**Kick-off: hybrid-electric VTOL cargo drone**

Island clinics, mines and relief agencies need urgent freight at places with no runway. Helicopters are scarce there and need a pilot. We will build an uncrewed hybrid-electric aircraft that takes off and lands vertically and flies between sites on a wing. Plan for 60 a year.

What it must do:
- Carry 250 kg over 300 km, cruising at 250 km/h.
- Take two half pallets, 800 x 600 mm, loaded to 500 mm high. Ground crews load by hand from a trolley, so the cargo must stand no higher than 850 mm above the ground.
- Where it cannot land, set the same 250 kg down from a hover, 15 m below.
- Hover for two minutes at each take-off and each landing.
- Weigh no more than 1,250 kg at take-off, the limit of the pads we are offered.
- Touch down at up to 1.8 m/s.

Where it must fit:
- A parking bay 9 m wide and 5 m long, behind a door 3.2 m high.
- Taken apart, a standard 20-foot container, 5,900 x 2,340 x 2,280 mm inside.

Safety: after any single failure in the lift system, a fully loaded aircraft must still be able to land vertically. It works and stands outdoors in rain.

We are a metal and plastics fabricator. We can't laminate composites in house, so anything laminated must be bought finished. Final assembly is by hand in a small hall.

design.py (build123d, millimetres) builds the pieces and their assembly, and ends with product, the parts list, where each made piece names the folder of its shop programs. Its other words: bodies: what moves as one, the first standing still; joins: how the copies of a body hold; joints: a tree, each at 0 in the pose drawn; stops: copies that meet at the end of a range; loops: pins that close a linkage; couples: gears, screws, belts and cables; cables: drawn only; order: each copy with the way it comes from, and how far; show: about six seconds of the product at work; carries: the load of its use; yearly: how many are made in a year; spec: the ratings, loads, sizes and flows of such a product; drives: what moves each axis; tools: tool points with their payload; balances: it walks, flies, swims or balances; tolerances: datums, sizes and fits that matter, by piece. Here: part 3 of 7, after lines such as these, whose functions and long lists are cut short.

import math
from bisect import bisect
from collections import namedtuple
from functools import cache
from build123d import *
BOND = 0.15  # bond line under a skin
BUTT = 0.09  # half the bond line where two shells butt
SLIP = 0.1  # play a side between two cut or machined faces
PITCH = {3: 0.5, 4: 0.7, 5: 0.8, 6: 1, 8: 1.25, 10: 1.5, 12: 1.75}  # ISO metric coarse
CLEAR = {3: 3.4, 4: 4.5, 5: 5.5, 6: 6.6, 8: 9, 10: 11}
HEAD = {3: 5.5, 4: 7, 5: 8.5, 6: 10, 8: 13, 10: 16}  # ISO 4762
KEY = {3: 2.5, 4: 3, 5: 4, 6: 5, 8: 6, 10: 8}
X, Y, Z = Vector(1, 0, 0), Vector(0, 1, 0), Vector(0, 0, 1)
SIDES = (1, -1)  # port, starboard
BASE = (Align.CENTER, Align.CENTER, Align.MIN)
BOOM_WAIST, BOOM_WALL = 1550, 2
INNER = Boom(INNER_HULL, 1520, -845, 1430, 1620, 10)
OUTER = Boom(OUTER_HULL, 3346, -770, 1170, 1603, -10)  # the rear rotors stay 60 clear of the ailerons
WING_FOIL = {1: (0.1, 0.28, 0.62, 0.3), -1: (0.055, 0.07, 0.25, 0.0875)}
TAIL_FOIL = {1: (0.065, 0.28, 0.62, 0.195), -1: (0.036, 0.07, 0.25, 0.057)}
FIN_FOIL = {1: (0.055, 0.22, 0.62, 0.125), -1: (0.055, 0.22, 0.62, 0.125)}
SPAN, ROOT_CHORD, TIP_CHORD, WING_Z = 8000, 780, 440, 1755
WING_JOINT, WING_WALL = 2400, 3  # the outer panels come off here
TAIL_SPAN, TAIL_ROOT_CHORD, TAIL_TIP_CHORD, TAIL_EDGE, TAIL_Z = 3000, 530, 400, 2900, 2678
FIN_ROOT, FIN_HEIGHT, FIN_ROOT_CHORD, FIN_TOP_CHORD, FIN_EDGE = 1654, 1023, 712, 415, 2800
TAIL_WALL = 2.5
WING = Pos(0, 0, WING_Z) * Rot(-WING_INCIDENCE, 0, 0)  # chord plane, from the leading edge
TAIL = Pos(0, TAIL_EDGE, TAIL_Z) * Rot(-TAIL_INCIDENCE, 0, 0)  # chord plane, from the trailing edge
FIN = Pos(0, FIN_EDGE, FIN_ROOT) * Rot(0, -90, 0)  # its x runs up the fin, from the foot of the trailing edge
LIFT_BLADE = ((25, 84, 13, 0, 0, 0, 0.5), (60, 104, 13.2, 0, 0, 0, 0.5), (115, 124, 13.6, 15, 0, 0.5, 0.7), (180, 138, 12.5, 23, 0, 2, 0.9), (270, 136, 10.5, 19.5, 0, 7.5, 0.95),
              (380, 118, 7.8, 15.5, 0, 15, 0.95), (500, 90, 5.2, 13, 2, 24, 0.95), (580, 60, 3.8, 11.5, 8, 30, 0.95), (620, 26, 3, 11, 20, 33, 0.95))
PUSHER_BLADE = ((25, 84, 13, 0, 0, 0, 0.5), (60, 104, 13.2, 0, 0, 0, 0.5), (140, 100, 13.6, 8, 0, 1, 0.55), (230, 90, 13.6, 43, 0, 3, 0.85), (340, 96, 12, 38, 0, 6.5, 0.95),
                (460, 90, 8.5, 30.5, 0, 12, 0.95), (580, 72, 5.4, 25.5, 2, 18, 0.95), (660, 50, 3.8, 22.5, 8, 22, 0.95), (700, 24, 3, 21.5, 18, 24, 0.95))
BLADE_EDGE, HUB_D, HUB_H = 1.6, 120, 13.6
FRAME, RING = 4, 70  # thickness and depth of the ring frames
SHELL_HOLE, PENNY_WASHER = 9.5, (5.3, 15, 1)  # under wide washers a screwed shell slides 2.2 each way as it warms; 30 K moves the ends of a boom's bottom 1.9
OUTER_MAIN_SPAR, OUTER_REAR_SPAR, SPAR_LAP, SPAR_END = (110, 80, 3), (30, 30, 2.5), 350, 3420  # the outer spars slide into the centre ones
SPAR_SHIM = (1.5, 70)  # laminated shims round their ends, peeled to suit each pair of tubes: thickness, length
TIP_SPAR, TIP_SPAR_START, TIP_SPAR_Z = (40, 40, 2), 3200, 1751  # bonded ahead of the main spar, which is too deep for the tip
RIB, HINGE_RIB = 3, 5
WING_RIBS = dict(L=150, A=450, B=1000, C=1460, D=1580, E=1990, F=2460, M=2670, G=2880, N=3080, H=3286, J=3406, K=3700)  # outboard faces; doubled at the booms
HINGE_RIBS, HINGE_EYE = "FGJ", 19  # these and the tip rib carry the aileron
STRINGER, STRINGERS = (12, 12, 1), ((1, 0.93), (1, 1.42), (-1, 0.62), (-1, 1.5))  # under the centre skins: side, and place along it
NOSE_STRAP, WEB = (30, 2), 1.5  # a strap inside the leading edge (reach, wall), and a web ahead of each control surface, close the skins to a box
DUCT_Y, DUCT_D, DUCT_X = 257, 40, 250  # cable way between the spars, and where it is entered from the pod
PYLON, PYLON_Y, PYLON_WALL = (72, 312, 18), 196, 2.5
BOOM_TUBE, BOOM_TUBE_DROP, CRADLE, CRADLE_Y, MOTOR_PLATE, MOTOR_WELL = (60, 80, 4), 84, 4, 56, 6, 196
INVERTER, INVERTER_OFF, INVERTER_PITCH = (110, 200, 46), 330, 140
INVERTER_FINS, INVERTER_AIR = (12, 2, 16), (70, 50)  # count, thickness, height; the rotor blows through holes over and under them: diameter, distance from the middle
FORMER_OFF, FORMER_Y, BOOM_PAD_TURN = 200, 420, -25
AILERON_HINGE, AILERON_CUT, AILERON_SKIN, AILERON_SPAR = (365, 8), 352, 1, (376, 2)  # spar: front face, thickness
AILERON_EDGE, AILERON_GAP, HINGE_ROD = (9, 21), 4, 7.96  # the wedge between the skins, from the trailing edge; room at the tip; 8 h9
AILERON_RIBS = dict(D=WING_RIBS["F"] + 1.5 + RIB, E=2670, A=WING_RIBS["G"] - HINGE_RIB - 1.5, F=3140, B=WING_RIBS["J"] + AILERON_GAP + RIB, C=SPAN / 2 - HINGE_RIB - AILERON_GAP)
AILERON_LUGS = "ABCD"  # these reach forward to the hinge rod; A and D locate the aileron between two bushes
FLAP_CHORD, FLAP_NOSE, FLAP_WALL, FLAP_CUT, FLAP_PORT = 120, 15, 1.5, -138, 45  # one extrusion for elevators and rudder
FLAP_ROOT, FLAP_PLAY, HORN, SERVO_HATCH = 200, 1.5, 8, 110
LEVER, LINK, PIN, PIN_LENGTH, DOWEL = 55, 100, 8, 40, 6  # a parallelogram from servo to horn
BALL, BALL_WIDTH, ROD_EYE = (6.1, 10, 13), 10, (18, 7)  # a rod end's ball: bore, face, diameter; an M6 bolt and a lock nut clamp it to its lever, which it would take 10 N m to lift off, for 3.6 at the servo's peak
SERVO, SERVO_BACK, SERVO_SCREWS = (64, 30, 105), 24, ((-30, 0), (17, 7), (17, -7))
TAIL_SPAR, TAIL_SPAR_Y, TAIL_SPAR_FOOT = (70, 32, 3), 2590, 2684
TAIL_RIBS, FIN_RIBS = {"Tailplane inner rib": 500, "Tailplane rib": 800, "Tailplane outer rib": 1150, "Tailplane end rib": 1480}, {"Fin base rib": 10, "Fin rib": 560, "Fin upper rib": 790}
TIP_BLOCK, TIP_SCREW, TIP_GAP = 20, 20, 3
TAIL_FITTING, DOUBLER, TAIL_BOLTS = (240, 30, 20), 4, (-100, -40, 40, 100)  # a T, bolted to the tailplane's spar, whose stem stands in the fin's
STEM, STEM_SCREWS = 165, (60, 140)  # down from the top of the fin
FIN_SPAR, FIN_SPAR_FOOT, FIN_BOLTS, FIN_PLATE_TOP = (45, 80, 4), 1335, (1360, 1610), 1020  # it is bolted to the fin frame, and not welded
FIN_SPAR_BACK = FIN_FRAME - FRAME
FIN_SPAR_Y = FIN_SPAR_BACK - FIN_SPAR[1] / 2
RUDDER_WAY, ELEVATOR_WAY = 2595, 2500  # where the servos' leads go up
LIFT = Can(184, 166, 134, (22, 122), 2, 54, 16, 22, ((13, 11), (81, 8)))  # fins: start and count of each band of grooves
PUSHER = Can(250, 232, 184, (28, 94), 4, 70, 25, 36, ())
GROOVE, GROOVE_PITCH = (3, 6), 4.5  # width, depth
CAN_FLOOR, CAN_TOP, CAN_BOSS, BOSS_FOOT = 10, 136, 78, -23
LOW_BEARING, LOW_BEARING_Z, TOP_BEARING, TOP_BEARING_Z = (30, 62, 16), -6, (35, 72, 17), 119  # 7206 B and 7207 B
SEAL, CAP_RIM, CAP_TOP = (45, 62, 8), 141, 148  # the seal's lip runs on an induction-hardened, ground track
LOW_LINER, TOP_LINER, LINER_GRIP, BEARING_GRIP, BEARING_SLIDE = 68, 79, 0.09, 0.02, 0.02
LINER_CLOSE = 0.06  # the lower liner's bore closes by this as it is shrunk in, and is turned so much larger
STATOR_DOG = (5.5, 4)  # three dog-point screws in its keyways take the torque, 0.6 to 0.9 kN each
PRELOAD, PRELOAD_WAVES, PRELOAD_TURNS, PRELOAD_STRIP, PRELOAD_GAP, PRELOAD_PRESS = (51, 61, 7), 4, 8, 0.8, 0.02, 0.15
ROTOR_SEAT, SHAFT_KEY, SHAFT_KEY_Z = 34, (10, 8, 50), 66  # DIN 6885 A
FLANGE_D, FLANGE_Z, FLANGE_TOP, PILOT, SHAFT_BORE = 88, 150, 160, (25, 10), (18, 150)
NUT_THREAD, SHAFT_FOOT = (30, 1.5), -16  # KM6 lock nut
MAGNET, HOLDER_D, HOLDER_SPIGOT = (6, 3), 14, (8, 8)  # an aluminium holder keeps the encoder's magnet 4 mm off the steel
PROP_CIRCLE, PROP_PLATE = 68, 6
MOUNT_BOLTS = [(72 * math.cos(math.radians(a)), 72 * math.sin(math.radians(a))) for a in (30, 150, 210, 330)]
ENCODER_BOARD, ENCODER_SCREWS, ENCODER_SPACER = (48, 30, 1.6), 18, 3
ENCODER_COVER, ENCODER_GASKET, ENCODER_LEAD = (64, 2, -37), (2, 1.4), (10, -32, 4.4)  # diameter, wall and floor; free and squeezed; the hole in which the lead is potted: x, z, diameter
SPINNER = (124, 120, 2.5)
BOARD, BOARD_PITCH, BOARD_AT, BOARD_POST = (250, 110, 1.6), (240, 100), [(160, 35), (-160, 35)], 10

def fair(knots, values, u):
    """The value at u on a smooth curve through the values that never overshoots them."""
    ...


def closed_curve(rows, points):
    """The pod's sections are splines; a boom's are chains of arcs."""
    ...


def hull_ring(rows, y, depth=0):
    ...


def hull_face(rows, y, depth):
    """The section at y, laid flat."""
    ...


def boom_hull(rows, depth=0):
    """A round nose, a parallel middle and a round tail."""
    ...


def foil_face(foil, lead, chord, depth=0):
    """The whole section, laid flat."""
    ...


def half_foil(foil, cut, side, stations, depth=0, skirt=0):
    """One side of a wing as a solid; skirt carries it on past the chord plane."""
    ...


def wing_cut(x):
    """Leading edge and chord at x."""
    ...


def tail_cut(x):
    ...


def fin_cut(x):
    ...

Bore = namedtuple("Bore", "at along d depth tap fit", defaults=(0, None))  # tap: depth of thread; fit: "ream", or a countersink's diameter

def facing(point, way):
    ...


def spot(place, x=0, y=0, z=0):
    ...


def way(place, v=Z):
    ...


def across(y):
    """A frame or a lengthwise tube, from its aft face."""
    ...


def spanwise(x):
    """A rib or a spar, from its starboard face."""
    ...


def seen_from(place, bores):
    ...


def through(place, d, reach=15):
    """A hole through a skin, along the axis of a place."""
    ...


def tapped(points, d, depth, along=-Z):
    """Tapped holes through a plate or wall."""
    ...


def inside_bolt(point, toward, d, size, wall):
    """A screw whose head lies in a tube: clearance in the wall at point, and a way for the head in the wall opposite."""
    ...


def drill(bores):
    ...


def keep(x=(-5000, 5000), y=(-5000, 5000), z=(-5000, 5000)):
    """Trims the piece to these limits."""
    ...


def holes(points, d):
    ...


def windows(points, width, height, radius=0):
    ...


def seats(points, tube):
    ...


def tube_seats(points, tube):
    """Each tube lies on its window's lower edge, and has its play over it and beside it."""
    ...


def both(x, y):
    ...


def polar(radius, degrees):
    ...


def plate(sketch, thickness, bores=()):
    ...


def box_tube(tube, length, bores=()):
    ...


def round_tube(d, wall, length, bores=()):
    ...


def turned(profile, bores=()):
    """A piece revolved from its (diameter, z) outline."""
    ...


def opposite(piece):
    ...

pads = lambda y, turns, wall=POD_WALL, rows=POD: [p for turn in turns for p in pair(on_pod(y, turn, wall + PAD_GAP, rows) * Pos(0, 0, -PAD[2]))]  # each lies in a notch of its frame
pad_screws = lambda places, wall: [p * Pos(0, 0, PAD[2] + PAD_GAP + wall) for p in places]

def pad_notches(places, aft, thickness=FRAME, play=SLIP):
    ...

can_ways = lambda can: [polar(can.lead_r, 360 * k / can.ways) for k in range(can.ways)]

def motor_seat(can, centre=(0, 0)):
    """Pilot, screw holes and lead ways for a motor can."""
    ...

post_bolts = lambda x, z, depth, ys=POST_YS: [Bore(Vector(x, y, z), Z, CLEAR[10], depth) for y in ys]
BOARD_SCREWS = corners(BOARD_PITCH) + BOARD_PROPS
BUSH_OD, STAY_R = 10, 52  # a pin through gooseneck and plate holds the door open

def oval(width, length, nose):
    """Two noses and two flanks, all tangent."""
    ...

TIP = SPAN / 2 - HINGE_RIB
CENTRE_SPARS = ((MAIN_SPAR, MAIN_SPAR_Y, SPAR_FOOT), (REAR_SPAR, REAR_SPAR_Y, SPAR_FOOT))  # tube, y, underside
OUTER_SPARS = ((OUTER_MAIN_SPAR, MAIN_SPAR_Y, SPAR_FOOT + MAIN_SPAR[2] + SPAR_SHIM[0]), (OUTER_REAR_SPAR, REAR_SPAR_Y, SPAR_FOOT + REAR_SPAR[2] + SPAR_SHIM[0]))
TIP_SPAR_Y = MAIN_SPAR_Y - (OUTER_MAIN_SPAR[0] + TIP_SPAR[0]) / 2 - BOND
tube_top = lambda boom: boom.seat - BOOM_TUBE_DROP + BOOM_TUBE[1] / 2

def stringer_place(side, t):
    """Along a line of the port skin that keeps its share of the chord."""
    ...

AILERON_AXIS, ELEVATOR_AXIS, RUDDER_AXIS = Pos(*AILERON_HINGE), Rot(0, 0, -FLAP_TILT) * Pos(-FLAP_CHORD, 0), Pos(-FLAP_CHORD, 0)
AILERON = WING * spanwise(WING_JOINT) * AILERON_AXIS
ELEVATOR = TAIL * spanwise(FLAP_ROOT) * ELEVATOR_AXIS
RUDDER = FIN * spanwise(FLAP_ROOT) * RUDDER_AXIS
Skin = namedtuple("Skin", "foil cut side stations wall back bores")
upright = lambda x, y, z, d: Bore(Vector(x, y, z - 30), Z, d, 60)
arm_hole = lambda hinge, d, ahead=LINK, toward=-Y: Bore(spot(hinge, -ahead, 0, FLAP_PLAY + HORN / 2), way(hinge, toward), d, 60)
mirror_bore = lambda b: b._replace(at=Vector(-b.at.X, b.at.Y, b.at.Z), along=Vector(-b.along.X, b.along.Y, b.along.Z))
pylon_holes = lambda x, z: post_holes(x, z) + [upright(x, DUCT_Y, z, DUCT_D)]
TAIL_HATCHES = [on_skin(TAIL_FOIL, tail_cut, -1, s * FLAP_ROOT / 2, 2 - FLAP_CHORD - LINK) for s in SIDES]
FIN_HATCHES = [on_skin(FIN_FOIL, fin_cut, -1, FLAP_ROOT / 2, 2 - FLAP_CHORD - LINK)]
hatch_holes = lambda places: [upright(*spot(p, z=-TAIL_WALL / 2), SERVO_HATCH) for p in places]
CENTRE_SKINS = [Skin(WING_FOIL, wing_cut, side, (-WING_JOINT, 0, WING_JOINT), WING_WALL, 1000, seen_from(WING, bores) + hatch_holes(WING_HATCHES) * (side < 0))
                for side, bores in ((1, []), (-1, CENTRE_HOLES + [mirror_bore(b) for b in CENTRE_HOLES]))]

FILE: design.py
OUTER_SKINS = [Skin(WING_FOIL, wing_cut, side, (WING_JOINT + 0.5, TIP), WING_WALL, AILERON_CUT, seen_from(WING, bores))
               for side, bores in ((1, []), (-1, pylon_holes(OUTER.x, 1710) + [arm_hole(AILERON, 56), arm_hole(AILERON, 36, 12)]))]
TAIL_TIP = TAIL_SPAN / 2 - HINGE_RIB
TAIL_SKIN_END = TAIL_TIP - TIP_GAP
ELEVATOR_HOLE = arm_hole(ELEVATOR, 50, toward=Y)
FITTING_BACK, FIN_TOP = FIN_SPAR_BACK - DOUBLER, FIN_ROOT + FIN_PLATE_TOP
STEM_Y = FITTING_BACK - TAIL_FITTING[2] / 2
stem_holes = lambda x, d, depth, tap=0: [Bore(Vector(x, STEM_Y, FIN_TOP - z), -X * math.copysign(1, x), d, depth, tap) for z in STEM_SCREWS]
TAIL_HOLES = {1: [ELEVATOR_HOLE, mirror_bore(ELEVATOR_HOLE)], -1: [upright(0, STEM_Y, TAIL_Z, 50), upright(0, ELEVATOR_WAY, TAIL_Z, 18)]}
TAIL_SKINS = [Skin(TAIL_FOIL, tail_cut, side, (-TAIL_SKIN_END, 0, TAIL_SKIN_END), TAIL_WALL, FLAP_CUT, seen_from(TAIL, TAIL_HOLES[side]) + hatch_holes(TAIL_HATCHES) * (side < 0)) for side in (1, -1)]
FIN_SKINS = [Skin(FIN_FOIL, fin_cut, side, (0, FIN_HEIGHT), TAIL_WALL, FLAP_CUT,
                  seen_from(FIN, stem_holes(-40 * side, 16, 30)) + (seen_from(FIN, [arm_hole(RUDDER, 56)]) + hatch_holes(FIN_HATCHES)) * (side < 0)) for side in (1, -1)]


def skin_room(skin, skirt=8):
    """What a skin encloses, running on past its ends and its parting."""
    first, *middle, last = skin.stations
    return half_foil(skin.foil, skin.cut, skin.side, (first - 20, *middle, last + 20), skin.wall, skirt)


def foil_skin(skin):
    with BuildPart() as part:
        add(half_foil(skin.foil, skin.cut, skin.side, skin.stations))
        add(skin_room(skin), mode=Mode.SUBTRACT)
        keep((skin.stations[0] + SLIP, skin.stations[-1] - SLIP), (-1000, skin.back), sorted((skin.side * BUTT, skin.side * 200)))
        drill(skin.bores)
    return part.part


def make_centre_upper_skin():
    return foil_skin(CENTRE_SKINS[0])


def make_centre_lower_skin():
    return foil_skin(CENTRE_SKINS[1])


def make_port_upper_skin():
    return foil_skin(OUTER_SKINS[0])


def make_port_lower_skin():
    return foil_skin(OUTER_SKINS[1])


def make_starboard_upper_skin():
    return opposite(make_port_upper_skin())


def make_starboard_lower_skin():
    return opposite(make_port_lower_skin())


def make_tailplane_upper_skin():
    return foil_skin(TAIL_SKINS[0])


def make_tailplane_lower_skin():
    return foil_skin(TAIL_SKINS[1])


def make_starboard_fin_skin():
    return foil_skin(FIN_SKINS[0])


def make_port_fin_skin():
    return foil_skin(FIN_SKINS[1])


def nose_room(skin, depth=NOSE_STRAP[1]):
    first, *middle, last = skin.stations
    upper, lower = (half_foil(WING_FOIL, wing_cut, side, (first - 20, *middle, last + 20), WING_WALL + BOND + depth) for side in SIDES)
    return upper.fuse(lower)


@cache
def nose_strap(k):
    skin = (CENTRE_SKINS, OUTER_SKINS)[k][0]
    with BuildPart() as part:
        add(nose_room(skin, 0))
        keep((skin.stations[0] + SLIP, skin.stations[-1] - SLIP), (0, NOSE_STRAP[0]))
        add(nose_room(skin), mode=Mode.SUBTRACT)
    return part.part


def make_centre_nose_strap():
    return nose_strap(0)


def make_port_nose_strap():
    return nose_strap(1)


def make_starboard_nose_strap():
    return opposite(nose_strap(1))


def inside_foil(foil, cut, side, x, y, depth):
    """The height of a side's straight run at x and y, depth under the outside."""
    slope = foil[side][3]
    return side * (slope * (sum(cut(x)) - y) - depth * math.hypot(1, slope))


def web_outline(foil, cut, first, last, back, depth):
    """A strip between two skins, from its aft face."""
    Polygon(*[(x, inside_foil(foil, cut, side, x, back, depth)) for x, side in ((first, -1), (last, -1), (last, 1), (first, 1))], align=None)


web_back = lambda cut: cut - 2 + BOND + WEB  # the ribs end 2 short of the skins' cut


def closing_web(skin, first, last, eyes=()):
    with BuildSketch() as sketch:
        web_outline(skin.foil, skin.cut, first + BOND, last - BOND, web_back(skin.back), skin.wall + BOND)
        for x in eyes:
            seats([(x - HINGE_RIB / 2, AILERON_HINGE[1])], (HINGE_RIB, HINGE_EYE))
    return plate(sketch, WEB)


def make_wing_web():
    first, *eyes = (WING_RIBS[letter] for letter in HINGE_RIBS)
    return closing_web(OUTER_SKINS[0], first, TIP, eyes)

def make_tailplane_web():
    return closing_web(TAIL_SKINS[0], FLAP_ROOT, TAIL_SKIN_END)


def make_fin_web():
    return closing_web(FIN_SKINS[0], FLAP_ROOT, FIN_PLATE_TOP - HINGE_RIB)


def in_rib(surface, y, z):
    """Where a level, spanwise tube at y, z lies in the ribs of a wing or tailplane."""
    return (surface * spanwise(0)).inverse() * spanwise(0) * Pos(y, z)


def cut_off(back):
    windows([(back + 500, 0)], 1000, 400)


def hinge_bore(axis, thickness):
    return [Bore(spot(axis, z=thickness), -Z, BUSH_OD, thickness, fit="ream")]


def servo_seat(axis, turn=0):
    at = axis * Pos(-LINK, 0) * Rot(0, 0, turn)
    holes([at.position], 16.2)
    holes([spot(at, x, y) for x, y in SERVO_SCREWS], CLEAR[4])


duct_height = lambda x: 50 if x < 2750 else 26  # over the chord plane; inboard it clears the aileron servo
rib_thickness = lambda letter: HINGE_RIB if letter in HINGE_RIBS else RIB
rib_bores = lambda letter: hinge_bore(AILERON_AXIS, HINGE_RIB) * (letter in HINGE_RIBS)


def stringer_notches(x):
    for at in (stringer_place(*line) for line in STRINGERS):
        centre, out = spot(at, z=(x - RIB / 2 - at.position.X) / way(at).X), way(at, X)
        floor = centre - out * (STRINGER[0] / 2 + SLIP)
        with Locations((floor.Y, floor.Z)):
            Rectangle(2 * STRINGER[0], STRINGER[0] + 2 * BOND, rotation=math.degrees(math.atan2(out.Z, out.Y)), align=(Align.MIN, Align.CENTER), mode=Mode.SUBTRACT)


def wing_rib_outline(x):
    outer, chord = x > WING_JOINT, wing_cut(x)[1]
    with BuildSketch() as strap:
        Rectangle(2 * NOSE_STRAP[0] + 2, 200)
        add(foil_face(WING_FOIL, 0, chord, WING_WALL + NOSE_STRAP[1] + 2 * BOND), mode=Mode.SUBTRACT)
    with BuildSketch() as sketch:
        add(foil_face(WING_FOIL, 0, chord, WING_WALL + BOND))
        add(strap.sketch, mode=Mode.SUBTRACT)
        cut_off(AILERON_CUT - 2 if outer else chord - 40)
        if x < SPAR_END:
            for tube, y, foot in OUTER_SPARS if outer else CENTRE_SPARS:
                tube_seats([in_rib(WING, y, foot + tube[1] / 2)], tube)
        holes([(DUCT_Y, duct_height(x))] if x < SPAR_END else [(160, 18), (230, 20)], DUCT_D)
        if x > TIP_SPAR_START:
            tube_seats([in_rib(WING, TIP_SPAR_Y, TIP_SPAR_Z)], TIP_SPAR)
        else:
            holes([(60, 10)], chord // 14)
        if x < WING_JOINT:
            holes([(400, (chord - 400) // 10)], (chord - 400) // 5)
            stringer_notches(x)
    return sketch.sketch


def make_wing_rib(letter):
    with BuildSketch() as sketch:
        add(wing_rib_outline(WING_RIBS[letter]))
        if letter in HINGE_RIBS:
            with Locations(AILERON_AXIS * Pos(-10, 0)):
                SlotCenterToCenter(20, HINGE_EYE)
    return plate(sketch, rib_thickness(letter), rib_bores(letter))


def make_wing_joint_rib():
    with BuildSketch() as sketch:
        add(wing_rib_outline(WING_JOINT))
        servo_seat(AILERON_AXIS)
    return plate(sketch, HINGE_RIB)


def tip_rib(foil, lead, chord, axis, screws=()):
    with BuildSketch() as sketch:
        add(foil_face(foil, lead, chord))
        cut_off(lead + chord - 10)
        if screws:
            holes(screws, CLEAR[8])
    return plate(sketch, HINGE_RIB, hinge_bore(axis, HINGE_RIB))


def make_wing_tip_rib():
    return tip_rib(WING_FOIL, *wing_cut(TIP), AILERON_AXIS)


# ======== Ailerons: each a closed box of two skins, spar and edge strip, on one rod through four hinges of the outer panel

AILERON_ROOT, AILERON_TIP, AILERON_BLUNT = WING_JOINT + FLAP_PLAY, TIP - AILERON_GAP, 7


def aileron_edge(x, side):
    """Front and rear edge of a skin's outside at x, in the wing's chord frame."""
    chord, slope = wing_cut(x)[1], WING_FOIL[side][3]
    front = AILERON_HINGE[0] + (8 - 11 * (x - WING_JOINT) / (TIP - WING_JOINT) if side > 0 else 0)
    return [Vector(x, y, side * slope * (chord - y)) for y in (front, chord - AILERON_BLUNT)]


def aileron_plane(side):
    (a, b), (c, _) = aileron_edge(AILERON_ROOT, side), aileron_edge(AILERON_TIP, side)
    return Plane(a, x_dir=c - a, z_dir=(c - a).cross(b - a) * -side)


def aileron_skin(side):
    points = aileron_edge(AILERON_ROOT, side) + aileron_edge(AILERON_TIP, side)[::-1]
    with BuildSketch() as sketch:
        Polygon(*[tuple(aileron_plane(side).to_local_coords(p))[:2] for p in points], align=None)
    return plate(sketch, AILERON_SKIN)


def make_aileron_upper_skin():
    return aileron_skin(1)


def make_aileron_lower_skin():
    return aileron_skin(-1)


def lever():
    """The arm from a hinge or a servo out to its pushrod."""
    with Locations((0, -LEVER / 2)):
        SlotCenterToCenter(LEVER, 16, rotation=90)


LEVER_BORES = [Bore(Vector(0, -LEVER, HORN), -Z, BALL[0], HORN)]


def aileron_rib_outline(x, front):
    """About the hinge, from front to the edge strip."""
    back = wing_cut(x)[1] - AILERON_EDGE[1] - 1
    Polygon(*[(y - AILERON_HINGE[0], inside_foil(WING_FOIL, wing_cut, side, x, y, AILERON_SKIN + SLIP) - AILERON_HINGE[1]) for y, side in ((front, -1), (back, -1), (back, 1), (front, 1))], align=None)


aileron_rib_bores = lambda letter: [Bore(Z * RIB, -Z, PIN, RIB, fit="ream")] * (letter in AILERON_LUGS)


def make_aileron_rib(letter):
    front = sum(AILERON_SPAR) + SLIP
    with BuildSketch() as sketch:
        aileron_rib_outline(AILERON_RIBS[letter], front)
        if letter in AILERON_LUGS:
            Circle(HINGE_EYE / 2)
            Rectangle(front - AILERON_HINGE[0], HINGE_EYE, align=(Align.MIN, Align.CENTER))
    return plate(sketch, RIB, aileron_rib_bores(letter))


HORN_NOSE = (22, 28)
AILERON_HORN_BORES = LEVER_BORES + [Bore(Z * HORN, -Z, PIN, HORN, fit="ream")] + tapped([(0, HORN_NOSE[1] / 2, HORN / 2)], 4, HORN_NOSE[1] / 2 - 3, -Y)


def make_aileron_horn():
    with BuildSketch() as sketch:
        aileron_rib_outline(AILERON_ROOT + HORN, AILERON_SPAR[0] - 4)
        RectangleRounded(*HORN_NOSE, 4)
        with Locations((0, -LEVER)):
            Circle(8)
        Polygon((-HORN_NOSE[0] / 2, 0), (-14, -14), (-8, -LEVER), (0, -LEVER), (0, 0), align=None)
    return plate(sketch, HORN, AILERON_HORN_BORES)


def make_aileron_spar():
    with BuildSketch() as sketch:
        web_outline(WING_FOIL, wing_cut, AILERON_ROOT + HORN + SLIP, AILERON_TIP - RIB - SLIP, sum(AILERON_SPAR), AILERON_SKIN + SLIP)
        seats([(AILERON_RIBS[letter] - RIB / 2, AILERON_HINGE[1]) for letter in AILERON_LUGS if AILERON_RIBS[letter] < AILERON_TIP], (RIB, HINGE_EYE))
    return plate(sketch, AILERON_SPAR[1])


EDGE_ENDS = [Vector(x, wing_cut(x)[1]) for x in (AILERON_ROOT + 2, AILERON_TIP)]
EDGE_LENGTH, EDGE_RUN = (EDGE_ENDS[1] - EDGE_ENDS[0]).length, (EDGE_ENDS[1] - EDGE_ENDS[0]).normalized()
EDGE_AT = Plane(EDGE_ENDS[0], x_dir=EDGE_RUN.cross(aileron_plane(1).z_dir - aileron_plane(-1).z_dir) * -1, z_dir=EDGE_RUN).location  # its x halves the angle between the skins


def edge_section():
    half = math.radians(180 - aileron_plane(1).z_dir.get_angle(aileron_plane(-1).z_dir)) / 2
    near, far = ((x, x * math.tan(half) - (AILERON_SKIN + BOND) / math.cos(half)) for x in AILERON_EDGE)
    with BuildSketch() as sketch:
        Polygon((near[0], -near[1]), (far[0], -far[1]), far, near, align=None)
    return sketch


def make_aileron_edge():
    return plate(edge_section(), EDGE_LENGTH)


SERVO_SHAFT, SERVO_FLATS = 12, 10


def make_servo_arm():
    # Its broached hexagon is a light press on the servo's shaft
    with BuildSketch() as sketch:
        Circle(12)
        lever()
        RegularPolygon(SERVO_FLATS / 2, 6, major_radius=False, mode=Mode.SUBTRACT)
    return plate(sketch, HORN, LEVER_BORES)


# ======== Tail

FLAP_START = FLAP_PLAY + HORN
ELEVATOR_LENGTH = TAIL_TIP - FLAP_PLAY - FLAP_ROOT - FLAP_START
RUDDER_LENGTH = FIN_PLATE_TOP - HINGE_RIB - FLAP_PLAY - FLAP_ROOT - FLAP_START
STUB_LENGTH = FLAP_ROOT - HINGE_RIB
PIN_DEPTH = PIN_LENGTH - 6
# Each horn is clamped on the root of its elevator or rudder, and both pin holes are drilled and reamed through the two at once; they stay a numbered pair
flap_bores = lambda length: [Bore(Z * z, along, PIN, depth + 2, fit="ream") for z, along, depth in ((0, Z, PIN_DEPTH - HORN), (length, -Z, PIN_DEPTH))] + [Bore(X * FLAP_PORT, Z, DOWEL, 18, fit="ream")]
HORN_BORES = LEVER_BORES + [Bore(Vector(x, 0, HORN), -Z, d, HORN, fit="ream") for x, d in ((0, PIN), (FLAP_PORT, DOWEL))]


def flap_outline(depth, back):
    """A round nose and two straight sides, cut off at back."""
    half = math.asin(FLAP_NOSE / FLAP_CHORD)
    nose, tail = polar(FLAP_NOSE - depth, 90 - math.degrees(half)), (FLAP_CHORD - back) * math.tan(half) - depth / math.cos(half)
    with BuildSketch() as sketch:
        with BuildLine():
            ThreePointArc(nose, (depth - FLAP_NOSE, 0), (nose.X, -nose.Y))
            Polyline((nose.X, -nose.Y), (back, -tail), (back, tail), nose)
        make_face()
    return sketch.sketch


def flap_section():
    with BuildSketch() as room:
        add(flap_outline(FLAP_WALL, FLAP_CHORD - 24))
        windows([(0, 0), (FLAP_PORT, 0)], FLAP_WALL + 0.5, 40)
        holes([(0, 0)], PIN + 4)
        holes([(FLAP_PORT, 0)], DOWEL + 4)
    with BuildSketch() as sketch:
        add(flap_outline(0, FLAP_CHORD - 8))
        add(room.sketch, mode=Mode.SUBTRACT)
        holes([(0, 0)], PIN - 1)
        holes([(FLAP_PORT, 0)], DOWEL - 1)
    return sketch


def make_elevator():
    return plate(flap_section(), ELEVATOR_LENGTH, flap_bores(ELEVATOR_LENGTH))


def make_rudder():
    return plate(flap_section(), RUDDER_LENGTH, flap_bores(RUDDER_LENGTH))


def make_tailplane_stub():
    return plate(flap_section(), 2 * STUB_LENGTH)


def make_fin_stub():
    return plate(flap_section(), STUB_LENGTH)


def make_tail_horn():
    with BuildSketch() as sketch:
        add(flap_outline(0, FLAP_CHORD - 20))
        lever()
    return plate(sketch, HORN, HORN_BORES)


TAIL_SPAR_Z = TAIL_SPAR_FOOT + TAIL_SPAR[1] / 2
TAIL_SPAR_AT = spanwise(-TAIL_TIP) * Pos(TAIL_SPAR_Y, TAIL_SPAR_Z)
TAIL_SPAR_BORES = seen_from(TAIL_SPAR_AT, [b for x in TAIL_BOLTS for b in inside_bolt(Vector(x, FIN_SPAR_BACK, TAIL_SPAR_Z), -Y, 8, TAIL_SPAR[0], TAIL_SPAR[2])])


def make_tailplane_spar():
    return box_tube(TAIL_SPAR, 2 * TAIL_TIP, TAIL_SPAR_BORES)


def make_tail_doubler():
    with BuildSketch() as sketch:
        RectangleRounded(*TAIL_FITTING[:2], 6)
        holes([(x, 0) for x in TAIL_BOLTS], CLEAR[8])
    return plate(sketch, DOUBLER)


FITTING_AT, STEM_WIDTH = across(FITTING_BACK) * Pos(0, TAIL_SPAR_Z), FIN_SPAR[0] - 2 * FIN_SPAR[2] - 2 * SLIP
FITTING_BORES = (tapped([(x, 0, TAIL_FITTING[2]) for x in TAIL_BOLTS], 8, TAIL_FITTING[2])
                 + seen_from(FITTING_AT, [b for s in SIDES for b in stem_holes(s * STEM_WIDTH / 2, 8, STEM_WIDTH / 2, STEM_WIDTH / 2)]))


def make_tail_fitting():
    # The stem is dressed to its spar's bore, and led in by its chamfered end
    with BuildSketch() as sketch:
        RectangleRounded(*TAIL_FITTING[:2], 6)
        Rectangle(STEM_WIDTH, TAIL_SPAR_Z - FIN_TOP + STEM, align=(Align.CENTER, Align.MAX))
        chamfer(sketch.vertices().group_by(Axis.Y)[0], 4)
        fillet([v for v in sketch.vertices() if abs(v.X) < STEM_WIDTH and v.Y > -TAIL_FITTING[1]], 4)
    return plate(sketch, TAIL_FITTING[2], FITTING_BORES)


def tail_rib_outline(foil, cut, x, axis=None):
    """Inside the skins; with a hinge it runs on to an eye round the pin."""
    with BuildSketch() as sketch:
        add(foil_face(foil, *cut(x), TAIL_WALL + BOND))
        cut_off(axis.position.X if axis else FLAP_CUT - 2)
        if axis:
            with Locations(axis):
                Circle(FLAP_NOSE - 3.5)
    return sketch.sketch


def tailplane_rib(x, thickness, axis=None):
    with BuildSketch() as sketch:
        add(tail_rib_outline(TAIL_FOIL, tail_cut, x, axis))
        tube_seats([in_rib(TAIL, TAIL_SPAR_Y, TAIL_SPAR_Z)], TAIL_SPAR)
        if tail_cut(x)[0] < -420:
            holes([(-380, 8)], 24)
        if axis:
            servo_seat(axis)
    return plate(sketch, thickness, hinge_bore(axis, thickness) if axis else [])


def make_tailplane_root_rib():
    return tailplane_rib(FLAP_ROOT, HINGE_RIB, ELEVATOR_AXIS)


def make_tailplane_rib(name):
    return tailplane_rib(TAIL_RIBS[name], RIB)


def make_tailplane_tip_rib():
    return tip_rib(TAIL_FOIL, *tail_cut(TAIL_TIP), ELEVATOR_AXIS, [in_rib(TAIL, TAIL_SPAR_Y + s * TIP_SCREW, TAIL_SPAR_Z) for s in SIDES])


TIP_BLOCK_BORES = tapped([(s * TIP_SCREW, 0, TIP_BLOCK) for s in SIDES], 8, TIP_BLOCK)


def make_tip_block():
    # It is dressed to the spar's bore
    with BuildSketch() as sketch:
        RectangleRounded(*(size - 2 * (TAIL_SPAR[2] + BOND) for size in TAIL_SPAR[:2]), 2)
    return plate(sketch, TIP_BLOCK, TIP_BLOCK_BORES)


FIN_SPAR_AT, RUDDER_SERVO_TURN = Pos(0, FIN_SPAR_Y, FIN_SPAR_FOOT), 180  # the servo is turned round, clear of the spar
FIN_SPAR_BORES = seen_from(FIN_SPAR_AT, [b for z in FIN_BOLTS for b in inside_bolt(Vector(0, FIN_SPAR_BACK, z), Y, 10, *FIN_SPAR[1:])] + stem_holes(FIN_SPAR[0] / 2, CLEAR[8], FIN_SPAR[0]))


def make_front_fin_spar():
    return box_tube(FIN_SPAR, FIN_TOP - FIN_SPAR_FOOT, FIN_SPAR_BORES)


def fin_rib(x, thickness, axis=None):
    lead, front = fin_cut(x)[0], FIN_SPAR_BACK - FIN_SPAR[1] - FIN_EDGE
    with BuildSketch() as sketch:
        add(tail_rib_outline(FIN_FOIL, fin_cut, x, axis))
        tube_seats([(FIN_SPAR_Y - FIN_EDGE, 0)], FIN_SPAR[1::-1])
        if front - lead > 120:
            windows([((lead + front + 30) / 2, 0)], front - lead - 60, 32, 15)
        if x < FLAP_ROOT:
            holes([(RUDDER_WAY - FIN_EDGE, 0)], 20)
        if x == FLAP_ROOT:
            servo_seat(axis, RUDDER_SERVO_TURN)
    return plate(sketch, thickness, hinge_bore(axis, thickness) if axis else [])


def make_fin_root_rib():
    return fin_rib(FLAP_ROOT, HINGE_RIB, RUDDER_AXIS)


def make_fin_rib(name):
    return fin_rib(FIN_RIBS[name], RIB)


def make_fin_top_plate():
    return fin_rib(FIN_PLATE_TOP, HINGE_RIB, RUDDER_AXIS)


def make_fin_cap():
    """Fills the fin out under the tailplane's nose."""
    with BuildPart() as part:
        extrude(FIN * spanwise(FIN_PLATE_TOP) * foil_face(FIN_FOIL, *fin_cut(FIN_HEIGHT), TAIL_WALL + BOND), 25, dir=Z)
        keep(y=(0, 2490))
        extrude(TAIL * spanwise(-50) * foil_face(TAIL_FOIL, *tail_cut(0), -2 * BOND), 100, dir=X, mode=Mode.SUBTRACT)
    return part.part


# ======== Booms

boom_ends = lambda boom: (boom.front - CRADLE_Y - 14, boom.rear + CRADLE_Y + 14)
boom_tube_place = lambda boom, x=0: across(boom_ends(boom)[1]) * Pos(x, boom.seat - BOOM_TUBE_DROP)
inverter_ys = lambda boom: (boom.front + INVERTER_OFF, boom.rear - INVERTER_OFF)
former_ys = lambda boom: (boom.front + FORMER_OFF, FORMER_Y, boom.rear - FORMER_OFF + FRAME)
boom_pads = lambda boom, *ys: [p for y in ys for p in pads(y - RIB / 2, [BOOM_PAD_TURN], BOOM_WALL, boom.hull)]
cover_screws = lambda boom: pad_screws(boom_pads(boom, *former_ys(boom)), BOOM_WALL)  # the bottom comes off, to reach the motors' screws and the inverters


def boom_tube_bores(boom):
    screws = [b for y in inverter_ys(boom) for s in SIDES for b in inside_bolt(Vector(0, y + s * INVERTER_PITCH / 2, tube_top(boom)), Z, 5, *BOOM_TUBE[1:])]
    return seen_from(boom_tube_place(boom), screws + post_bolts(0, tube_top(boom) - BOOM_TUBE[1], BOOM_TUBE[1]))


def boom_shell_bores(boom, upper):
    air = [upright(0, y + s * INVERTER_AIR[1], boom.hull[3][3 if upper else 2], INVERTER_AIR[0]) for y in inverter_ys(boom) for s in SIDES]  # for the inverters
    if upper:
        return air + pylon_holes(0, boom.hull[3][3]) + [Bore(Vector(0, y, 1670), -Z, MOTOR_WELL, 100) for y in (boom.front, boom.rear)]
    return air + [through(p, SHELL_HOLE, 8) for p in cover_screws(boom)]


def boom_tube(boom):
    return box_tube(BOOM_TUBE, boom_ends(boom)[1] - boom_ends(boom)[0], boom_tube_bores(boom))


def boom_shell(boom, upper):
    with BuildPart() as part:
        add(boom_hull(boom.hull))
        keep(z=(BOOM_WAIST + SLIP, 2000) if upper else (0, BOOM_WAIST - SLIP))
        add(boom_hull(boom.hull, BOOM_WALL), mode=Mode.SUBTRACT)
        drill(boom_shell_bores(boom, upper))
    return part.part


def former(boom):
    z = boom.seat - BOOM_TUBE_DROP
    with BuildSketch() as sketch:
        add(hull_face(boom.hull, 0, BOOM_WALL + BOND))
        tube_seats([(0, z)], BOOM_TUBE)
        windows(both(68, z + 10), 44, 84, 20)
        windows([(0, z + 76)], 90, 44, 20)
        pad_notches(boom_pads(boom, FORMER_Y), FORMER_Y, RIB)
        holes([(p.position.X, p.position.Z) for p in boom_pads(boom, FORMER_Y)], 7)  # room for each screw's tip
    return plate(sketch, RIB)


def pylon(boom):
    with BuildPart() as part:
        with BuildSketch(Plane.XY.offset(BOOM_WAIST + 40)):
            with Locations((0, PYLON_Y)):
                add(oval(*PYLON))
                add(oval(PYLON[0] - 2 * PYLON_WALL, PYLON[1] - 2 * PYLON_WALL, PYLON[2] - PYLON_WALL), mode=Mode.SUBTRACT)
        extrude(amount=WING_Z - BOOM_WAIST - 60)
        extrude(Face(closed_curve(boom.hull, hull_ring(boom.hull, 0, -BOND))), 400, dir=Y, mode=Mode.SUBTRACT)
        extrude(WING * spanwise(-50) * foil_face(WING_FOIL, *wing_cut(boom.x - PYLON[0] / 2), -2 * BOND), 100, dir=X, mode=Mode.SUBTRACT)
    return part.part


def make_inner_boom_tube():
    return boom_tube(INNER)


def make_outer_boom_tube():
    return boom_tube(OUTER)


def make_inner_boom_top():
    return boom_shell(INNER, True)


def make_inner_boom_bottom():
    return boom_shell(INNER, False)


def make_outer_boom_top():
    return boom_shell(OUTER, True)


def make_outer_boom_bottom():
    return boom_shell(OUTER, False)


def make_inner_boom_former():
    return former(INNER)


def make_outer_boom_former():
    return former(OUTER)


def make_inner_pylon():
    return pylon(INNER)


def make_outer_pylon():
    return pylon(OUTER)


def make_motor_cradle():
    """Stands round the boom tube; its top edge carries the motor plate at the cant."""
    top = [spot(Rot(0, 0, -INNER.cant), s * 62, -MOTOR_PLATE) for s in SIDES]
    side, foot = BOOM_TUBE[0] / 2 + 12, -BOOM_TUBE_DROP - BOOM_TUBE[1] / 2 - 10
    with BuildSketch() as sketch:
        Polygon(top[0], top[1], (-side, -46), (-side, foot), (side, foot), (side, -46), align=None)
        fillet([v for v in sketch.vertices() if v.Y < foot + 1], 10)
        tube_seats([(0, -BOOM_TUBE_DROP)], BOOM_TUBE)
        holes([(0, -27)], 20)
    return plate(sketch, CRADLE)


def make_motor_plate():
    with BuildSketch() as sketch:
        Circle(LIFT.d / 2)
        motor_seat(LIFT)
    return plate(sketch, MOTOR_PLATE)


# ======== Drive units

LEAD = 0.5  # lead-in chamfers
cap_screws = lambda can: [polar((can.d + can.stator) / 4, 60 * k) for k in range(6)]
PROP_BOLTS = [polar(PROP_CIRCLE / 2, 60 * k) for k in range(6)]
BOSS_FLOOR, PRELOAD_Z, NUT_ROOM, MAGNET_HOLE = BOSS_FOOT + 6, LOW_BEARING_Z - PRELOAD[2], 54, 22
HUB_Z, HUB_TOP = FLANGE_TOP + HUB_H / 2, FLANGE_TOP + HUB_H


def can_outside(can):
    return [(CAN_BOSS - 2, BOSS_FOOT), (CAN_BOSS, BOSS_FOOT + 1), (CAN_BOSS, 0), (can.d - 2, 0), (can.d, 1), (can.d, CAN_TOP - LEAD), (can.d - 2 * LEAD, CAN_TOP)]


def can_inside(can):
    seat = LOW_LINER
    return [(can.stator + 2 * LEAD, CAN_TOP), (can.stator, CAN_TOP - LEAD), (can.stator, can.stack[0]), (can.stator - 4, can.stack[0]), (can.stator - 4, CAN_FLOOR),
            (seat + 2 * LEAD, CAN_FLOOR), (seat, CAN_FLOOR - LEAD), (seat, PRELOAD_Z), (NUT_ROOM, PRELOAD_Z), (NUT_ROOM, BOSS_FLOOR), (MAGNET_HOLE, BOSS_FLOOR), (MAGNET_HOLE, BOSS_FOOT)]


def can_bores(can):
    return ([Bore(p + Z * CAN_TOP, -Z, 5, 16, 12) for p in cap_screws(can)] + tapped([(x, y, 0) for x, y in MOUNT_BOLTS], 8, CAN_FLOOR, Z)
            + tapped([(0, s * ENCODER_SCREWS, BOSS_FOOT) for s in SIDES], 3, BOSS_FLOOR - BOSS_FOOT, Z) + [Bore(p, Z, can.lead_d, CAN_FLOOR) for p in can_ways(can)])


stator_screws = lambda can: [facing(polar(can.d / 2, 120 * k + 30) + Z * sum(can.stack) / 2, polar(1, 120 * k + 30)) for k in range(3)]
stator_screw_bores = lambda can: [b for at in stator_screws(can) for b in tapped([at.position], 8, (can.d - can.stator) / 2 + LEAD, -way(at))]


def motor_can(can):
    with BuildPart() as part:
        add(turned(can_outside(can) + can_inside(can), can_bores(can) + stator_screw_bores(can)))
        for z in (start + GROOVE_PITCH * k for start, count in can.fins for k in range(count)):
            add(turned([(can.d - 2 * GROOVE[1], z), (can.d + 2, z), (can.d + 2, z + GROOVE[0]), (can.d - 2 * GROOVE[1], z + GROOVE[0])]), mode=Mode.SUBTRACT)
    return part.part


def cap_under(can):
    spigot = can.stator - 0.05
    return [(90, TOP_BEARING_Z), (92, TOP_BEARING_Z + 1), (92, CAN_TOP - 3), (spigot - 2 * LEAD, CAN_TOP - 3), (spigot, CAN_TOP - 3 + LEAD), (spigot, CAN_TOP), (can.d, CAN_TOP)]


def cap_over(can):
    return [(can.d, CAP_RIM - LEAD), (can.d - 2 * LEAD, CAP_RIM), (can.d - 30, CAP_RIM), (80, CAP_TOP)]


CAP_INSIDE = [(SEAL[1] + 2 * LEAD, CAP_TOP), (SEAL[1], CAP_TOP - LEAD), (SEAL[1], CAN_TOP), (TOP_LINER, CAN_TOP), (TOP_LINER, TOP_BEARING_Z + LEAD), (TOP_LINER + 2 * LEAD, TOP_BEARING_Z)]
cap_bores = lambda can: [Bore(p + Z * CAP_RIM, -Z, CLEAR[5], CAP_RIM - CAN_TOP) for p in cap_screws(can)]


def make_lift_motor_can():
    return motor_can(LIFT)


def make_pusher_motor_can():
    return motor_can(PUSHER)


def make_lift_motor_cap():
    return turned(cap_under(LIFT) + cap_over(LIFT) + CAP_INSIDE, cap_bores(LIFT))


def make_pusher_motor_cap():
    return turned(cap_under(PUSHER) + cap_over(PUSHER) + CAP_INSIDE, cap_bores(PUSHER))


Liner = namedtuple("Liner", "bore d length")
LINERS = (Liner(LOW_BEARING[1] + BEARING_SLIDE + LINER_CLOSE, LOW_LINER + LINER_GRIP, CAN_FLOOR - PRELOAD_Z), Liner(TOP_BEARING[1] - BEARING_GRIP, TOP_LINER + LINER_GRIP, TOP_BEARING[2]))
liner_outside = lambda liner: [(liner.d - 2 * LEAD, 0), (liner.d, LEAD), (liner.d, liner.length)]
liner_inside = lambda liner: [(liner.bore + 2 * LEAD, liner.length), (liner.bore, liner.length - LEAD), (liner.bore, 0)]


def make_lower_liner():
    return turned(liner_outside(LINERS[0]) + liner_inside(LINERS[0]))


def make_upper_liner():
    return turned(liner_outside(LINERS[1]) + liner_inside(LINERS[1]))


ENCODER_Z = BOSS_FOOT - ENCODER_SPACER - ENCODER_BOARD[2]
ENCODER_FIXINGS = [(0, s * ENCODER_SCREWS) for s in SIDES]


def make_encoder_cover():
    """A cup on a gasket under the can's boss. The board's screws go through its two posts."""
    (d, wall, floor), (x, z, lead_d), rim = ENCODER_COVER, ENCODER_LEAD, BOSS_FOOT - ENCODER_GASKET[1]
    with BuildPart() as part:
        add(turned([(0, floor), (d - 2, floor), (d, floor + 1), (d, rim), (d - 2 * wall, rim), (d - 2 * wall, floor + wall), (0, floor + wall)]))
        with Locations(*[(*p, floor) for p in ENCODER_FIXINGS]):
            Cylinder(3.25, ENCODER_Z - floor, align=BASE)
        drill([Bore(Vector(*p, floor), Z, CLEAR[3], ENCODER_Z - floor) for p in ENCODER_FIXINGS] + [Bore(Vector(x, d / 2, z), -Y, lead_d, 8)])
    return part.part


def make_encoder_gasket():
    with BuildSketch() as sketch:
        Circle(ENCODER_COVER[0] / 2 + 2)
        holes([(0, 0)], ENCODER_COVER[0] - 2 * ENCODER_COVER[1] - 4)
    return plate(sketch, ENCODER_GASKET[0])


ROTOR_FOOT, PILOT_TOP = CAN_FLOOR, FLANGE_TOP + PILOT[1]
RELIEF = (NUT_THREAD[0] - 2.4, LOW_BEARING_Z - 2, LOW_BEARING_Z + 1)  # diameter, from, to
SHAFT_STEM = [
    (NUT_THREAD[0] - 2, SHAFT_FOOT), (NUT_THREAD[0], SHAFT_FOOT + 1), (NUT_THREAD[0], RELIEF[1]), (RELIEF[0], RELIEF[1]), (RELIEF[0], RELIEF[2]),
    (LOW_BEARING[0], RELIEF[2]), (LOW_BEARING[0], ROTOR_FOOT + 1), (ROTOR_SEAT - 1, ROTOR_FOOT + 1), (ROTOR_SEAT, ROTOR_FOOT + 1 + LEAD), (ROTOR_SEAT, TOP_BEARING_Z + LEAD),
    (TOP_BEARING[0], TOP_BEARING_Z + 1), (TOP_BEARING[0], CAN_TOP), (SEAL[0] - 2, CAN_TOP), (SEAL[0], CAN_TOP + 3), (SEAL[0], FLANGE_Z), (FLANGE_D - 1, FLANGE_Z), (FLANGE_D, FLANGE_Z + LEAD),
]
SHAFT_HEAD = [(FLANGE_D, FLANGE_TOP - LEAD), (FLANGE_D - 1, FLANGE_TOP), (PILOT[0] - SLIP, FLANGE_TOP), (PILOT[0] - SLIP, PILOT_TOP - 1), (PILOT[0] - SLIP - 2, PILOT_TOP)]
SHAFT_BORES = tapped([p + Z * FLANGE_TOP for p in PROP_BOLTS], 8, FLANGE_TOP - FLANGE_Z)
SHAFT_ENDS = [Bore(Z * PILOT_TOP, -Z, *SHAFT_BORE), Bore(Z * SHAFT_FOOT, Z, HOLDER_SPIGOT[0], HOLDER_SPIGOT[1] + 1)]
KEY_SEAT = Plane((ROTOR_SEAT / 2 - 5, 0, SHAFT_KEY_Z), x_dir=Z, z_dir=X)

def make_motor_shaft():
    with BuildPart() as part:
        add(turned([(0, SHAFT_FOOT)] + SHAFT_STEM + SHAFT_HEAD + [(0, PILOT_TOP)], SHAFT_BORES + SHAFT_ENDS))
        with BuildSketch(KEY_SEAT):
            SlotOverall(SHAFT_KEY[2], SHAFT_KEY[0])
        extrude(amount=10, mode=Mode.SUBTRACT)
    return part.part


HOLDER_TIP, HOLDER_SEAT = SHAFT_FOOT + HOLDER_SPIGOT[1], HOLDER_SPIGOT[0] - 0.05
HOLDER_HEAD = [(HOLDER_D - 2 * LEAD, BOSS_FOOT), (HOLDER_D, BOSS_FOOT + LEAD), (HOLDER_D, SHAFT_FOOT)]
HOLDER_STEM = [(HOLDER_SEAT, SHAFT_FOOT), (HOLDER_SEAT, HOLDER_TIP - LEAD), (HOLDER_SEAT - 2 * LEAD, HOLDER_TIP)]
MAGNET_SEAT = Bore(Z * BOSS_FOOT, Z, MAGNET[0] + SLIP, MAGNET[1])


def make_magnet_holder():
    return turned([(0, BOSS_FOOT)] + HOLDER_HEAD + HOLDER_STEM + [(0, HOLDER_TIP)], [MAGNET_SEAT])


BLADE_SHAPE = ((0, 0), (0.03, 0.42), (0.12, 0.8), (0.3, 1), (0.55, 0.83), (0.8, 0.42), (1, 0))  # thickness along the chord
HUB_BORES = [Bore(p + Z * HUB_H / 2, -Z, CLEAR[8], HUB_H) for p in PROP_BOLTS] + [Bore(Z * s * HUB_H / 2, -Z * s, PILOT[0], HUB_H / 2, fit=PILOT[0] + 2) for s in SIDES]


def blade_rows(rows, count=34):
    """Sections that lie closer at the root, where the blade twists fastest."""
    radii = [row[0] for row in rows]
    return [[r] + [fair(radii, [row[i] for row in rows], r) for i in range(1, 7)] for r in (radii[0] + (radii[-1] - radii[0]) * (k / count) ** 1.3 for k in range(count + 1))]


def blade_section(r, chord, thick, pitch, sweep_back, rise, upper):
    """The nose leads toward +y."""
    point = lambda u, off: Vector(r, chord * (0.4 - u) - sweep_back, rise + chord * (0.4 - u) * math.tan(math.radians(pitch)) + off)
    sides = [[point(u, side * (BLADE_EDGE / 2 + share * t * (thick - BLADE_EDGE))) for u, t in BLADE_SHAPE] for side, share in ((1, upper), (-1, 1 - upper))]
    curves = [Edge.make_spline(side, parameters=[math.sqrt(u) for u, _ in BLADE_SHAPE]) for side in sides]
    return Wire(curves + [Edge.make_line(sides[0][k], sides[1][k]) for k in (0, -1)])


@cache
def propeller(rows):
    # Two blades and their hub, laid up in one, with fibres from tip to tip. The root bears 40 MPa at full speed, a tenth of what they do
    blade = Solid.make_loft([blade_section(*row) for row in blade_rows(rows)])
    with BuildPart() as part:
        add(turned([(0, -HUB_H / 2), (HUB_D - 2, -HUB_H / 2), (HUB_D, -BLADE_EDGE / 4), (HUB_D, BLADE_EDGE / 4), (HUB_D - 2, HUB_H / 2), (0, HUB_H / 2)]), rotation=(0, 0, 90))
        with PolarLocations(0, 2):
            add(blade)
        drill(HUB_BORES)
    return part.part


def make_left_hand_propeller():
    """Turns anticlockwise seen from above."""
    return propeller(LIFT_BLADE)


def make_right_hand_propeller():
    return opposite(propeller(LIFT_BLADE))


def make_pusher_propeller():
    """Fitted with its upper side toward the motor."""
    return propeller(PUSHER_BLADE)


PROP_PLATE_BORES = tapped([Z * PROP_PLATE], 6, PROP_PLATE)


def make_propeller_plate():
    with BuildSketch() as sketch:
        Circle(FLANGE_D / 2)
        holes(PROP_BOLTS, CLEAR[8])
    return plate(sketch, PROP_PLATE, PROP_PLATE_BORES)


SPINNER_FLOOR, SPINNER_SLEEVE, SPINNER_WASHER = 8, 10, (6.4, 12, 1.6)  # a sleeve takes the screw's pull off the nylon


def make_spinner():
    # A shell on a hollow post, held by one screw
    d, height, wall = SPINNER
    with BuildPart() as part:
        with BuildSketch(Plane.XZ):
            with BuildLine():
                Spline((d / 2, 0), (0.36 * d, height / 2), (10, height), tangents=((0, 1), (-1, 1)))
                Polyline((10, height), (7, height), (7, SPINNER_FLOOR), (SPINNER_SLEEVE / 2 + SLIP, SPINNER_FLOOR), (SPINNER_SLEEVE / 2 + SLIP, 0), (10, 0), (10, height - 2 * wall))
                Spline((10, height - 2 * wall), (0.36 * d - wall, height / 2 - 1), (d / 2 - wall, 0), tangents=((1, -1), (0, -1)))
                Line((d / 2 - wall, 0), (d / 2, 0))
            make_face()
        revolve(axis=Axis.Z)
    return part.part


def circuit_board(size, points):
    with BuildSketch() as sketch:
        RectangleRounded(*size[:2], 3)
        holes(points, 3.2)
    return plate(sketch, size[2])


def make_encoder_board():
    return circuit_board(ENCODER_BOARD, both(ENCODER_SCREWS, 0))


def make_safety_board():
    return circuit_board(BOARD, BOARD_SCREWS)


# ======== Bought parts

TOP = (Align.CENTER, Align.CENTER, Align.MAX)
NUT = {5: (8, 4.7, 6.2), 6: (10, 5.2, 7), 8: (13, 6.8, 9.2), 10: (16, 8.4, 11.4)}  # ISO 7040: across flats, hexagon, whole height
SHOULDER = {8: (6, 11, 4.58, 2.6, 13, 5.5, 4), 10: (8, 13, 6.25, 2.8, 16, 7, 5)}  # ISO 7379: thread, its length, neck, its length, head, its height, key
SHOULDER_LENGTH, BUSHES = 10, {8: (5.5, 15), 10: (7, 18)}  # bushes: length, flange


def screw(profile, d, length, key, socket):
    """From the outline of its head, which runs from the shank to the top."""
    with BuildPart() as part:
        add(turned([(0, -length), (d - PITCH[d], -length), (d, PITCH[d] / 2 - length)] + profile + [(0, profile[-1][1])]))
        with BuildSketch(Plane.XY.offset(profile[-1][1])):
            RegularPolygon(key / 2, 6, major_radius=False)
        extrude(amount=-socket, mode=Mode.SUBTRACT)
    return part.part


def make_cap_screw(d, length):
    return screw([(d, 0), (HEAD[d], 0), (HEAD[d], 0.9 * d), (0.9 * HEAD[d], d)], d, length, KEY[d], 0.55 * d)


def make_button_screw(d, length):
    head, height = {5: (9.5, 2.75), 8: (14, 4.4)}[d]  # ISO 7380
    return screw([(d, 0), (head, 0), (head, 0.15 * height), (0.9 * head, 0.4 * height), (0.7 * head, 0.76 * height), (0.45 * head, height)], d, length, KEY[d] - 1, 0.7 * height)


def make_set_screw(d, length):
    return screw([(d, 0)], d, length, d / 2, 0.75 * d)


def make_stator_screw():
    dog, length = STATOR_DOG
    with BuildPart() as part:
        add(make_set_screw(8, 8))
        with Locations((0, 0, -8)):
            Cylinder(dog / 2, length, align=TOP)
    return part.part


def make_countersunk_screw(length):
    return screw([(5, -3.1), (11.2, 0)], 5, length, 3, 1.9)


def make_shoulder_screw(d):
    thread, length, neck, neck_length, head, height, key = SHOULDER[d]
    top = SHOULDER_LENGTH
    return screw([(thread, -neck_length), (neck, -neck_length), (neck, 0), (d, 0), (d, top), (head, top), (head, top + height - 0.4), (head - 0.8, top + height)], thread, length, key, 0.55 * height)


def make_lock_nut(d):
    flats, hexagon, height = NUT[d]
    with BuildPart() as part:
        with BuildSketch():
            RegularPolygon(flats / 2, 6, major_radius=False)
        extrude(amount=hexagon)
        Cylinder(0.46 * flats, height, align=BASE)
        Cylinder(d / 2, height, align=BASE, mode=Mode.SUBTRACT)
    return part.part


def make_stud(length):
    return turned([(0, 0), (10, 0), (10, 0.6 - length), (8.8, -length), (0, -length)])


def make_dowel(d, length):
    return turned([(0, 0), (0.8 * d, 0), (d, 0.1 * d), (d, length - 0.1 * d), (0.8 * d, length), (0, length)])


def make_hinge_rod():
    length = SPAN / 2 - LEAD - AILERON_ROOT
    return turned([(0, 0), (HINGE_ROD - 2, 0), (HINGE_ROD, 2), (HINGE_ROD, length), (0, length)])


def make_spar_shim(tube, bolted):
    """A band round an outer spar."""
    wall, length = SPAR_SHIM[0] - SLIP / 2, SPAR_SHIM[1]
    return box_tube((tube[0] + 2 * wall, tube[1] + 2 * wall, wall - 0.02), length, [Bore(Vector(0, 0, length / 2), -Y, CLEAR[10], tube[1])] * bolted)


def make_sleeve(bore, d, length):
    return round_tube(d, (d - bore) / 2, length)


def make_flanged_bush(d):
    length, flange = BUSHES[d]
    return turned([(d, 1), (flange, 1), (flange, 0), (d + 2, 0), (d + 2, 1.8 - length), (d + 1.1, 1 - length), (d, 1 - length)])


def ball_row(bearing, play):
    """Where the two rings of a bearing part: round the balls and their cage."""
    bore, outer, width = bearing
    low, high = bore + 0.42 * (outer - bore) + play, bore + 0.7 * (outer - bore) + play
    return [(low, 0), (low, 3 - play / 2), (high, 3 - play / 2), (high, width - 3 + play / 2), (low, width - 3 + play / 2), (low, width)]


def make_inner_ring(bearing):
    bore, _, width = bearing
    return turned(ball_row(bearing, 0) + [(bore + 2, width), (bore, width - 1), (bore, 1), (bore + 2, 0)])


def make_outer_ring(bearing):
    _, outer, width = bearing
    return turned(ball_row(bearing, 0.06) + [(outer - 2, width), (outer, width - 1), (outer, 1), (outer - 2, 0)])


def make_preload_spring():
    """One strip, coiled on edge, whose turns lie wave in wave. Each turn climbs onto the next along its last flank."""
    (bore, d, height), pitch, points, flank = PRELOAD, PRELOAD_STRIP + PRELOAD_GAP, 12 * PRELOAD_WAVES, 6
    rise = (height - PRELOAD_TURNS * pitch + PRELOAD_GAP) / 2
    wave = lambda k: rise + (rise + PRELOAD_PRESS) * math.cos(math.pi * k / flank)
    climb = lambda k: pitch * (k // points + max(k % points + flank - points, 0) / flank)
    edges = [Edge.make_spline([polar(size / 2, 360 * k / points) + Z * (wave(k) + climb(k)) for k in range(3, PRELOAD_TURNS * points - flank - 2)]) for size in (bore, d)]
    with BuildPart() as part:
        add(Solid.extrude(Face.make_surface_from_curves(*edges), Z * PRELOAD_STRIP))
    return part.part


def make_shaft_seal():
    d, outer, width = SEAL
    return turned([(outer - 1, 0), (outer, 0.8), (outer, width - 0.8), (outer - 1, width), (d + 3.5, width), (d, 2.2), (d + 3.6, 0.4), (d + 5, 0.4), (d + 5, width - 2.2), (outer - 4.6, width - 2.2), (outer - 4.6, 0)])


def make_shaft_key():
    with BuildPart() as part:
        with BuildSketch():
            SlotOverall(SHAFT_KEY[2], SHAFT_KEY[0])
        extrude(amount=SHAFT_KEY[1])
    return part.part
